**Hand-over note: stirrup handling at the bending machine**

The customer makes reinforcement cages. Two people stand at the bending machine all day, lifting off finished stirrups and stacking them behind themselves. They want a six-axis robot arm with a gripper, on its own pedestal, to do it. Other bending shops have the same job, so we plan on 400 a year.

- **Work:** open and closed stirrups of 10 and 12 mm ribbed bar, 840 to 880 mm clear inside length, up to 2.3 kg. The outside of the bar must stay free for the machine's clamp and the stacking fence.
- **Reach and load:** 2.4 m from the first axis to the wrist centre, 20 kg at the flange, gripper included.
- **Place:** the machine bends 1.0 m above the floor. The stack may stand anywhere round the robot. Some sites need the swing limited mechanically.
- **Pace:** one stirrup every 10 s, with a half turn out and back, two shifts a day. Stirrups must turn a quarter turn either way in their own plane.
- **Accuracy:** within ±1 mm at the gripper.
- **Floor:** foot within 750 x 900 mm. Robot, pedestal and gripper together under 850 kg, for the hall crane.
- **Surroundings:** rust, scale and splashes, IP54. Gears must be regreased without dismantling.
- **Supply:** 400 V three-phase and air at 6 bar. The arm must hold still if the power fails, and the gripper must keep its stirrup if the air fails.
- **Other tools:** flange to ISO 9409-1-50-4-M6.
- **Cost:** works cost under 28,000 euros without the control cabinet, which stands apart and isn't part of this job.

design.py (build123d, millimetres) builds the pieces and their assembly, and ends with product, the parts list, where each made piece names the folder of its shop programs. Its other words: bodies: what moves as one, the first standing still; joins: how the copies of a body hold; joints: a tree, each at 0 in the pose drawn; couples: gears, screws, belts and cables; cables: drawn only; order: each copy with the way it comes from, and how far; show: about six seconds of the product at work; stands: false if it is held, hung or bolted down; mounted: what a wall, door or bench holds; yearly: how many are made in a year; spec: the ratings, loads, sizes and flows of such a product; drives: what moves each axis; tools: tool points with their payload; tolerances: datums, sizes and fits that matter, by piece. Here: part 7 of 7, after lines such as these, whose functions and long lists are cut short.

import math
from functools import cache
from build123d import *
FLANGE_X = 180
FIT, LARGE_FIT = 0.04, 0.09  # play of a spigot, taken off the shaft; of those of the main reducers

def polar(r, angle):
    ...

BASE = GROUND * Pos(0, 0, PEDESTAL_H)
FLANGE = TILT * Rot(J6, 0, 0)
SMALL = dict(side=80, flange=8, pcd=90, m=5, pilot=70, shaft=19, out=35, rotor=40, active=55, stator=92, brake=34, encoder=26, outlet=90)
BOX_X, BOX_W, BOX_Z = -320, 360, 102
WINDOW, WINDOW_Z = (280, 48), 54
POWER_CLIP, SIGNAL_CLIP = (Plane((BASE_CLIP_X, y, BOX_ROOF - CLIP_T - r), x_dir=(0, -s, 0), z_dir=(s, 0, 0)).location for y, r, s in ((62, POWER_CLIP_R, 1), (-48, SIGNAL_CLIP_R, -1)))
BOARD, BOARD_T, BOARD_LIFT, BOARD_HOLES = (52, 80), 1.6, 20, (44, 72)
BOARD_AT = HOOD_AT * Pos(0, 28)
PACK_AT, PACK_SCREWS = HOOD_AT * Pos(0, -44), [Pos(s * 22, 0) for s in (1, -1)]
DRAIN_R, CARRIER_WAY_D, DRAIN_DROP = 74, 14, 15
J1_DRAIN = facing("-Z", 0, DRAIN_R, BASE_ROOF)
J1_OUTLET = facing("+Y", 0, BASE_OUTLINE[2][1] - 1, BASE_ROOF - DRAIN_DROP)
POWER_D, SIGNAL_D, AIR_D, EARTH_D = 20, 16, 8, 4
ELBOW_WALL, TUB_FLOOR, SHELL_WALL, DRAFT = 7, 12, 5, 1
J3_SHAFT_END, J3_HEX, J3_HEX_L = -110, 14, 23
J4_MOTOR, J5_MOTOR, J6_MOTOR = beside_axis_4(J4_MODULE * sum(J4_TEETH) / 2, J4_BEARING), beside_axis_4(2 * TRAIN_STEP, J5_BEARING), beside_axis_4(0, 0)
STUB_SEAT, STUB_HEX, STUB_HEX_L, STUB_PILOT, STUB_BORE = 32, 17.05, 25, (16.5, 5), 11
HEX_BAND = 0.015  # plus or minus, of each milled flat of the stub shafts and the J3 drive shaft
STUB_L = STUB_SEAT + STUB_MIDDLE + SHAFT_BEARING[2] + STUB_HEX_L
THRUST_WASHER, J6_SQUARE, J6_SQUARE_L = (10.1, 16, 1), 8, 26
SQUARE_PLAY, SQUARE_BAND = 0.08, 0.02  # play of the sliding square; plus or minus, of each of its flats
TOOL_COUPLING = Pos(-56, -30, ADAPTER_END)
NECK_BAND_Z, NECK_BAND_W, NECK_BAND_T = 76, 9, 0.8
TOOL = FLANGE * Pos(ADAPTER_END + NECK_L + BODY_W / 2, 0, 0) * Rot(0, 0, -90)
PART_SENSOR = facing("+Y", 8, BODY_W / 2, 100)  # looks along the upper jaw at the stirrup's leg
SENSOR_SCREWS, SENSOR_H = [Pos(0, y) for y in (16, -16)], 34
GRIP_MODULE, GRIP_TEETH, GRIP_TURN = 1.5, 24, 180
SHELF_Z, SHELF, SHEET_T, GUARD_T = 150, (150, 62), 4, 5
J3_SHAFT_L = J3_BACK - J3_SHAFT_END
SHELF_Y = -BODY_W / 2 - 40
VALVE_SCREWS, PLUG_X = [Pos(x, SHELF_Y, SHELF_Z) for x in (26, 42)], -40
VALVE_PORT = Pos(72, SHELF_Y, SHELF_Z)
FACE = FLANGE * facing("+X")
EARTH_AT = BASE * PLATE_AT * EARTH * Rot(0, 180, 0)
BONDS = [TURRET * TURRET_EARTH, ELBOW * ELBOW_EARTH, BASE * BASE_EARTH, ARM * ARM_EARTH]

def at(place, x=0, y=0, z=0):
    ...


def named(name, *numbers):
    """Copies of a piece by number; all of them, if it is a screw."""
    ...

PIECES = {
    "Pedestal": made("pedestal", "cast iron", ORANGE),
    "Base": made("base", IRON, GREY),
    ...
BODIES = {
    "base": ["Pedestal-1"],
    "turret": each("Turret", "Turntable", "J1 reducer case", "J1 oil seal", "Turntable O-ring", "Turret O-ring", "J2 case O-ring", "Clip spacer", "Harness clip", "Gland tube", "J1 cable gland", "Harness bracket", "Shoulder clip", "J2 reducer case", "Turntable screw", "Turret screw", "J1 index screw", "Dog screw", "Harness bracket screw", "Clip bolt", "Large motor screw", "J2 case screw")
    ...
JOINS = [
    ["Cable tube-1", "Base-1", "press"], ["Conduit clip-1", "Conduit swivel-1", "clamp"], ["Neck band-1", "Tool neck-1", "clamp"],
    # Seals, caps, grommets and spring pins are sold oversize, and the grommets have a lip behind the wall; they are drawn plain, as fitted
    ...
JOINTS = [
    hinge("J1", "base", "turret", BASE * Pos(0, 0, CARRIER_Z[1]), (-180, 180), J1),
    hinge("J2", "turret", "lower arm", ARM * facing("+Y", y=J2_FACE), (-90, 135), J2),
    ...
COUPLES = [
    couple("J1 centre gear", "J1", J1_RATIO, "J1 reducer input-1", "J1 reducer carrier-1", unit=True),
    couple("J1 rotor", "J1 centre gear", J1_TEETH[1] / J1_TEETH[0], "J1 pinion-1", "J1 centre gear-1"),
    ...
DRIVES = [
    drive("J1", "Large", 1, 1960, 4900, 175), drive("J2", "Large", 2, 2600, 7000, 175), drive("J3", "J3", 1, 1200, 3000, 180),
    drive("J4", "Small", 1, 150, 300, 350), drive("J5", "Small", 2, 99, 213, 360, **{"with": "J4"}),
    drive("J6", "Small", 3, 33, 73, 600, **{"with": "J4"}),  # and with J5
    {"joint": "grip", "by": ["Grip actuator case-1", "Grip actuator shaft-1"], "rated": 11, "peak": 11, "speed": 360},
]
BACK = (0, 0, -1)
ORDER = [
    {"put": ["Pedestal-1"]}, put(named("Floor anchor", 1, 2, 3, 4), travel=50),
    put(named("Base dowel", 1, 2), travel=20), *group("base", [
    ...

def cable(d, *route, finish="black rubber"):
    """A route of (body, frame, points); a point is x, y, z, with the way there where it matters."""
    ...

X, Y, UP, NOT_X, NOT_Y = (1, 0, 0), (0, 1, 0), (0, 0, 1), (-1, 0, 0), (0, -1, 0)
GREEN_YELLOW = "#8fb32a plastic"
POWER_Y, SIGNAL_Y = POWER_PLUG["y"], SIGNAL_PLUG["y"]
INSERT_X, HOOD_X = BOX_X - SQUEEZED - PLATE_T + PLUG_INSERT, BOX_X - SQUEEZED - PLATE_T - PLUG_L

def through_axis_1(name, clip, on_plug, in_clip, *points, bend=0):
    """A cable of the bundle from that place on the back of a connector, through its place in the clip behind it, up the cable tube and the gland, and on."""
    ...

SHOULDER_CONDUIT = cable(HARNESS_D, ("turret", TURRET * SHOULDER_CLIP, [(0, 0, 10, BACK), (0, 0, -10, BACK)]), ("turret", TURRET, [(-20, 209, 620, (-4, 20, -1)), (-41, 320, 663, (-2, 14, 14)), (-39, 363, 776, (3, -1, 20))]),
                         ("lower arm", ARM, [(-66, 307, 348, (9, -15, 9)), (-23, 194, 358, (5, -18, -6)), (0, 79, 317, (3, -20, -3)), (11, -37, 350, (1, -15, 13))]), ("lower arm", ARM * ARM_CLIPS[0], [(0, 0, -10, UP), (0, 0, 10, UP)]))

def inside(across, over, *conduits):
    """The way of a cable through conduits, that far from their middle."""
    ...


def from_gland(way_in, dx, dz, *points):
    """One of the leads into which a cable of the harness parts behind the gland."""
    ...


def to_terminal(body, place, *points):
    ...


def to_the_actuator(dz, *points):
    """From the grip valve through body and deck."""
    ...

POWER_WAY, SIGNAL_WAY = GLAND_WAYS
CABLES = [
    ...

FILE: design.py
    cable(16, ("tool", FACE * TOOL_COUPLING, [(0, 0, 30, UP), (0, 0, NECK_BAND_Z + NECK_BAND_W, UP)]), ("tool", TOOL, [(76, -62, 66), (141, -67, 87), (216, -114, 166), (182, -110, 242), (99, -92, 232), (*at(VALVE_PORT, z=-SHEET_T), BACK)])),
    cable(4, to_the_actuator(4, (88, -6, 106), (100, 0, 88, BACK))),
    cable(4, to_the_actuator(0, (135, -18, 98), (170, 0, 45), (168, 0, -46), (136, 0, -108), (100, 0, -88, UP))),
    cable(3, to_the_actuator(-4, (66, -26, 99), (82, -21, 88, (1, 0, -2)))),
    cable(4, ("tool", TOOL * PART_SENSOR, [(-9, 0, SENSOR_H / 2, NOT_X)]), ("tool", TOOL, [(-49, 66, 104), (-59, 44, 112), (-59, -20, 140), (-56, -50, 164), (PLUG_X, SHELF_Y + 12, SHELF_Z + 24, NOT_Y)])),
    cable(4, ("tool", TOOL, [(PLUG_X, SHELF_Y - 12, SHELF_Z + 24, NOT_Y), (-48, -129, 157), (-51, -117, 135), (-26, SHELF_Y, 132, X)])),
    cable(EARTH_D, ("base", BASE, [(INSERT_X, POWER_Y - 48, WINDOW_Z - 12, X), (BOX_X + 40, -10, 28), (BOX_X + 36, -80, 34)]), to_terminal("base", EARTH_AT, (-44, 1, 19)), finish=GREEN_YELLOW),
    cable(EARTH_D, ("base", BASE, [(INSERT_X, POWER_Y - 48, WINDOW_Z + 12, X)]), to_terminal("base", BONDS[2]), finish=GREEN_YELLOW),
    cable(EARTH_D, *through_axis_1("turret earth", POWER_CLIP, (-27, 4), (-14, -1), (-86, 21, 395), (-134, 42, 373)), to_terminal("turret", BONDS[0]), finish=GREEN_YELLOW),
    cable(EARTH_D, *through_axis_1("arm earth", POWER_CLIP, (27, 4), (14, -1), (-2, 27, 531)), *inside(-12, 11, SHOULDER_CONDUIT), to_terminal("lower arm", BONDS[3]), finish=GREEN_YELLOW),
    cable(10, ("base", BASE * J1_DRAIN, [(0, -24, DRAIN_DROP, NOT_Y)]), ("base", BASE * J1_OUTLET, [(0, 0, -20, UP)]), finish="#d8d8d0 plastic"),  # the grease of J1
    cable(EARTH_D, from_gland(POWER_WAY, 4, 5, (-170, 73, 68), (-175, 86, 140), (-168, 66, 180)), to_terminal("elbow", BONDS[1]), finish=GREEN_YELLOW),
    cable(3, ("base", BASE * PACK_AT, [(0, 30, 46, Y)]), ("base", BASE * BOARD_AT, [(0, -26, BOARD_LIFT + 10, BACK)])),
    cable(3, ("base", BASE * BOARD_AT, [(0, 26, BOARD_LIFT + 10, UP), (0, 37, BOARD_LIFT + 21, Y), (0, 48, BOARD_LIFT + 4, BACK), (0, 36, 10, NOT_Y), (0, 12, 10, NOT_Y), (0, 0, -8, BACK)]), ("base", BASE, [(INSERT_X, SIGNAL_Y + 12, WINDOW_Z + 12, NOT_X)])),
]

product = {
    "name": "Six-axis industrial robot arm with rebar gripper on a pedestal",
    "yearly": 400,
    "pieces": PIECES, "bodies": BODIES, "joins": JOINS, "joints": JOINTS, "couples": COUPLES, "drives": DRIVES, "order": ORDER, "cables": CABLES,
    "tools": [{"on": "Tool flange-1", "at": at(FLANGE, FLANGE_X), "payload_kg": 20}],
    "tolerances": {
        "J5 stub shaft": {"features": [{"at": [*polar((STUB_HEX - FIT) / 2, 60 * k), STUB_L - STUB_HEX_L / 2], "place": HEX_BAND} for k in range(6)]},
        "J3 drive shaft": {"features": [{"at": [*polar(J3_HEX / 2, 60 * k), J3_SHAFT_L - J3_HEX_L / 2], "place": HEX_BAND} for k in range(6)]},
        "J6 drive shaft": {"features": [{"at": [*polar((J6_SQUARE - SQUARE_PLAY) / 2, 90 * k), J6_SQUARE_L / 2], "place": SQUARE_BAND} for k in range(4)]},
        "Motor plate": {"features": [{"at": at(J4_MOTOR, z=TUB_FLOOR / 2), "d": SMALL["pilot"], "size": "H7", "position": 0.04}]},
        "together": [["Pedestal", "Base"], ["Turntable", "Turret"], ["Elbow housing", "Motor plate"], ["Tilting body", "Lower cheek"]],
    },
    "stands": False, "mounted": ["Pedestal-1", *named("Floor anchor", 1, 2, 3, 4)],
    "show": [
        {"move": {"J1": -55, "J2": 50, "J3": -22, "J5": -30}, "seconds": 1.3},
        {"move": {"grip": GRIP_TURN}, "seconds": 0.5},
        {"move": {"J1": 70, "J2": 8, "J3": -35, "J4": 70, "J5": -75, "J6": 90, "conduit swivel": -150}, "seconds": 1.8},
        {"move": {"J1": 130, "J2": 58, "J3": -20, "J4": 0, "J5": -20, "J6": 180, "conduit swivel": 0}, "seconds": 1.4},
        {"move": {"grip": 0}, "seconds": 0.5},
        {"move": {"J1": 0, "J2": 0, "J3": 0, "J4": 0, "J5": 0, "J6": 0}, "seconds": 1.8},
    ],
    "spec": {"grams": 762000, "volts": 400, "watts": 2500, "ip": 54},
}
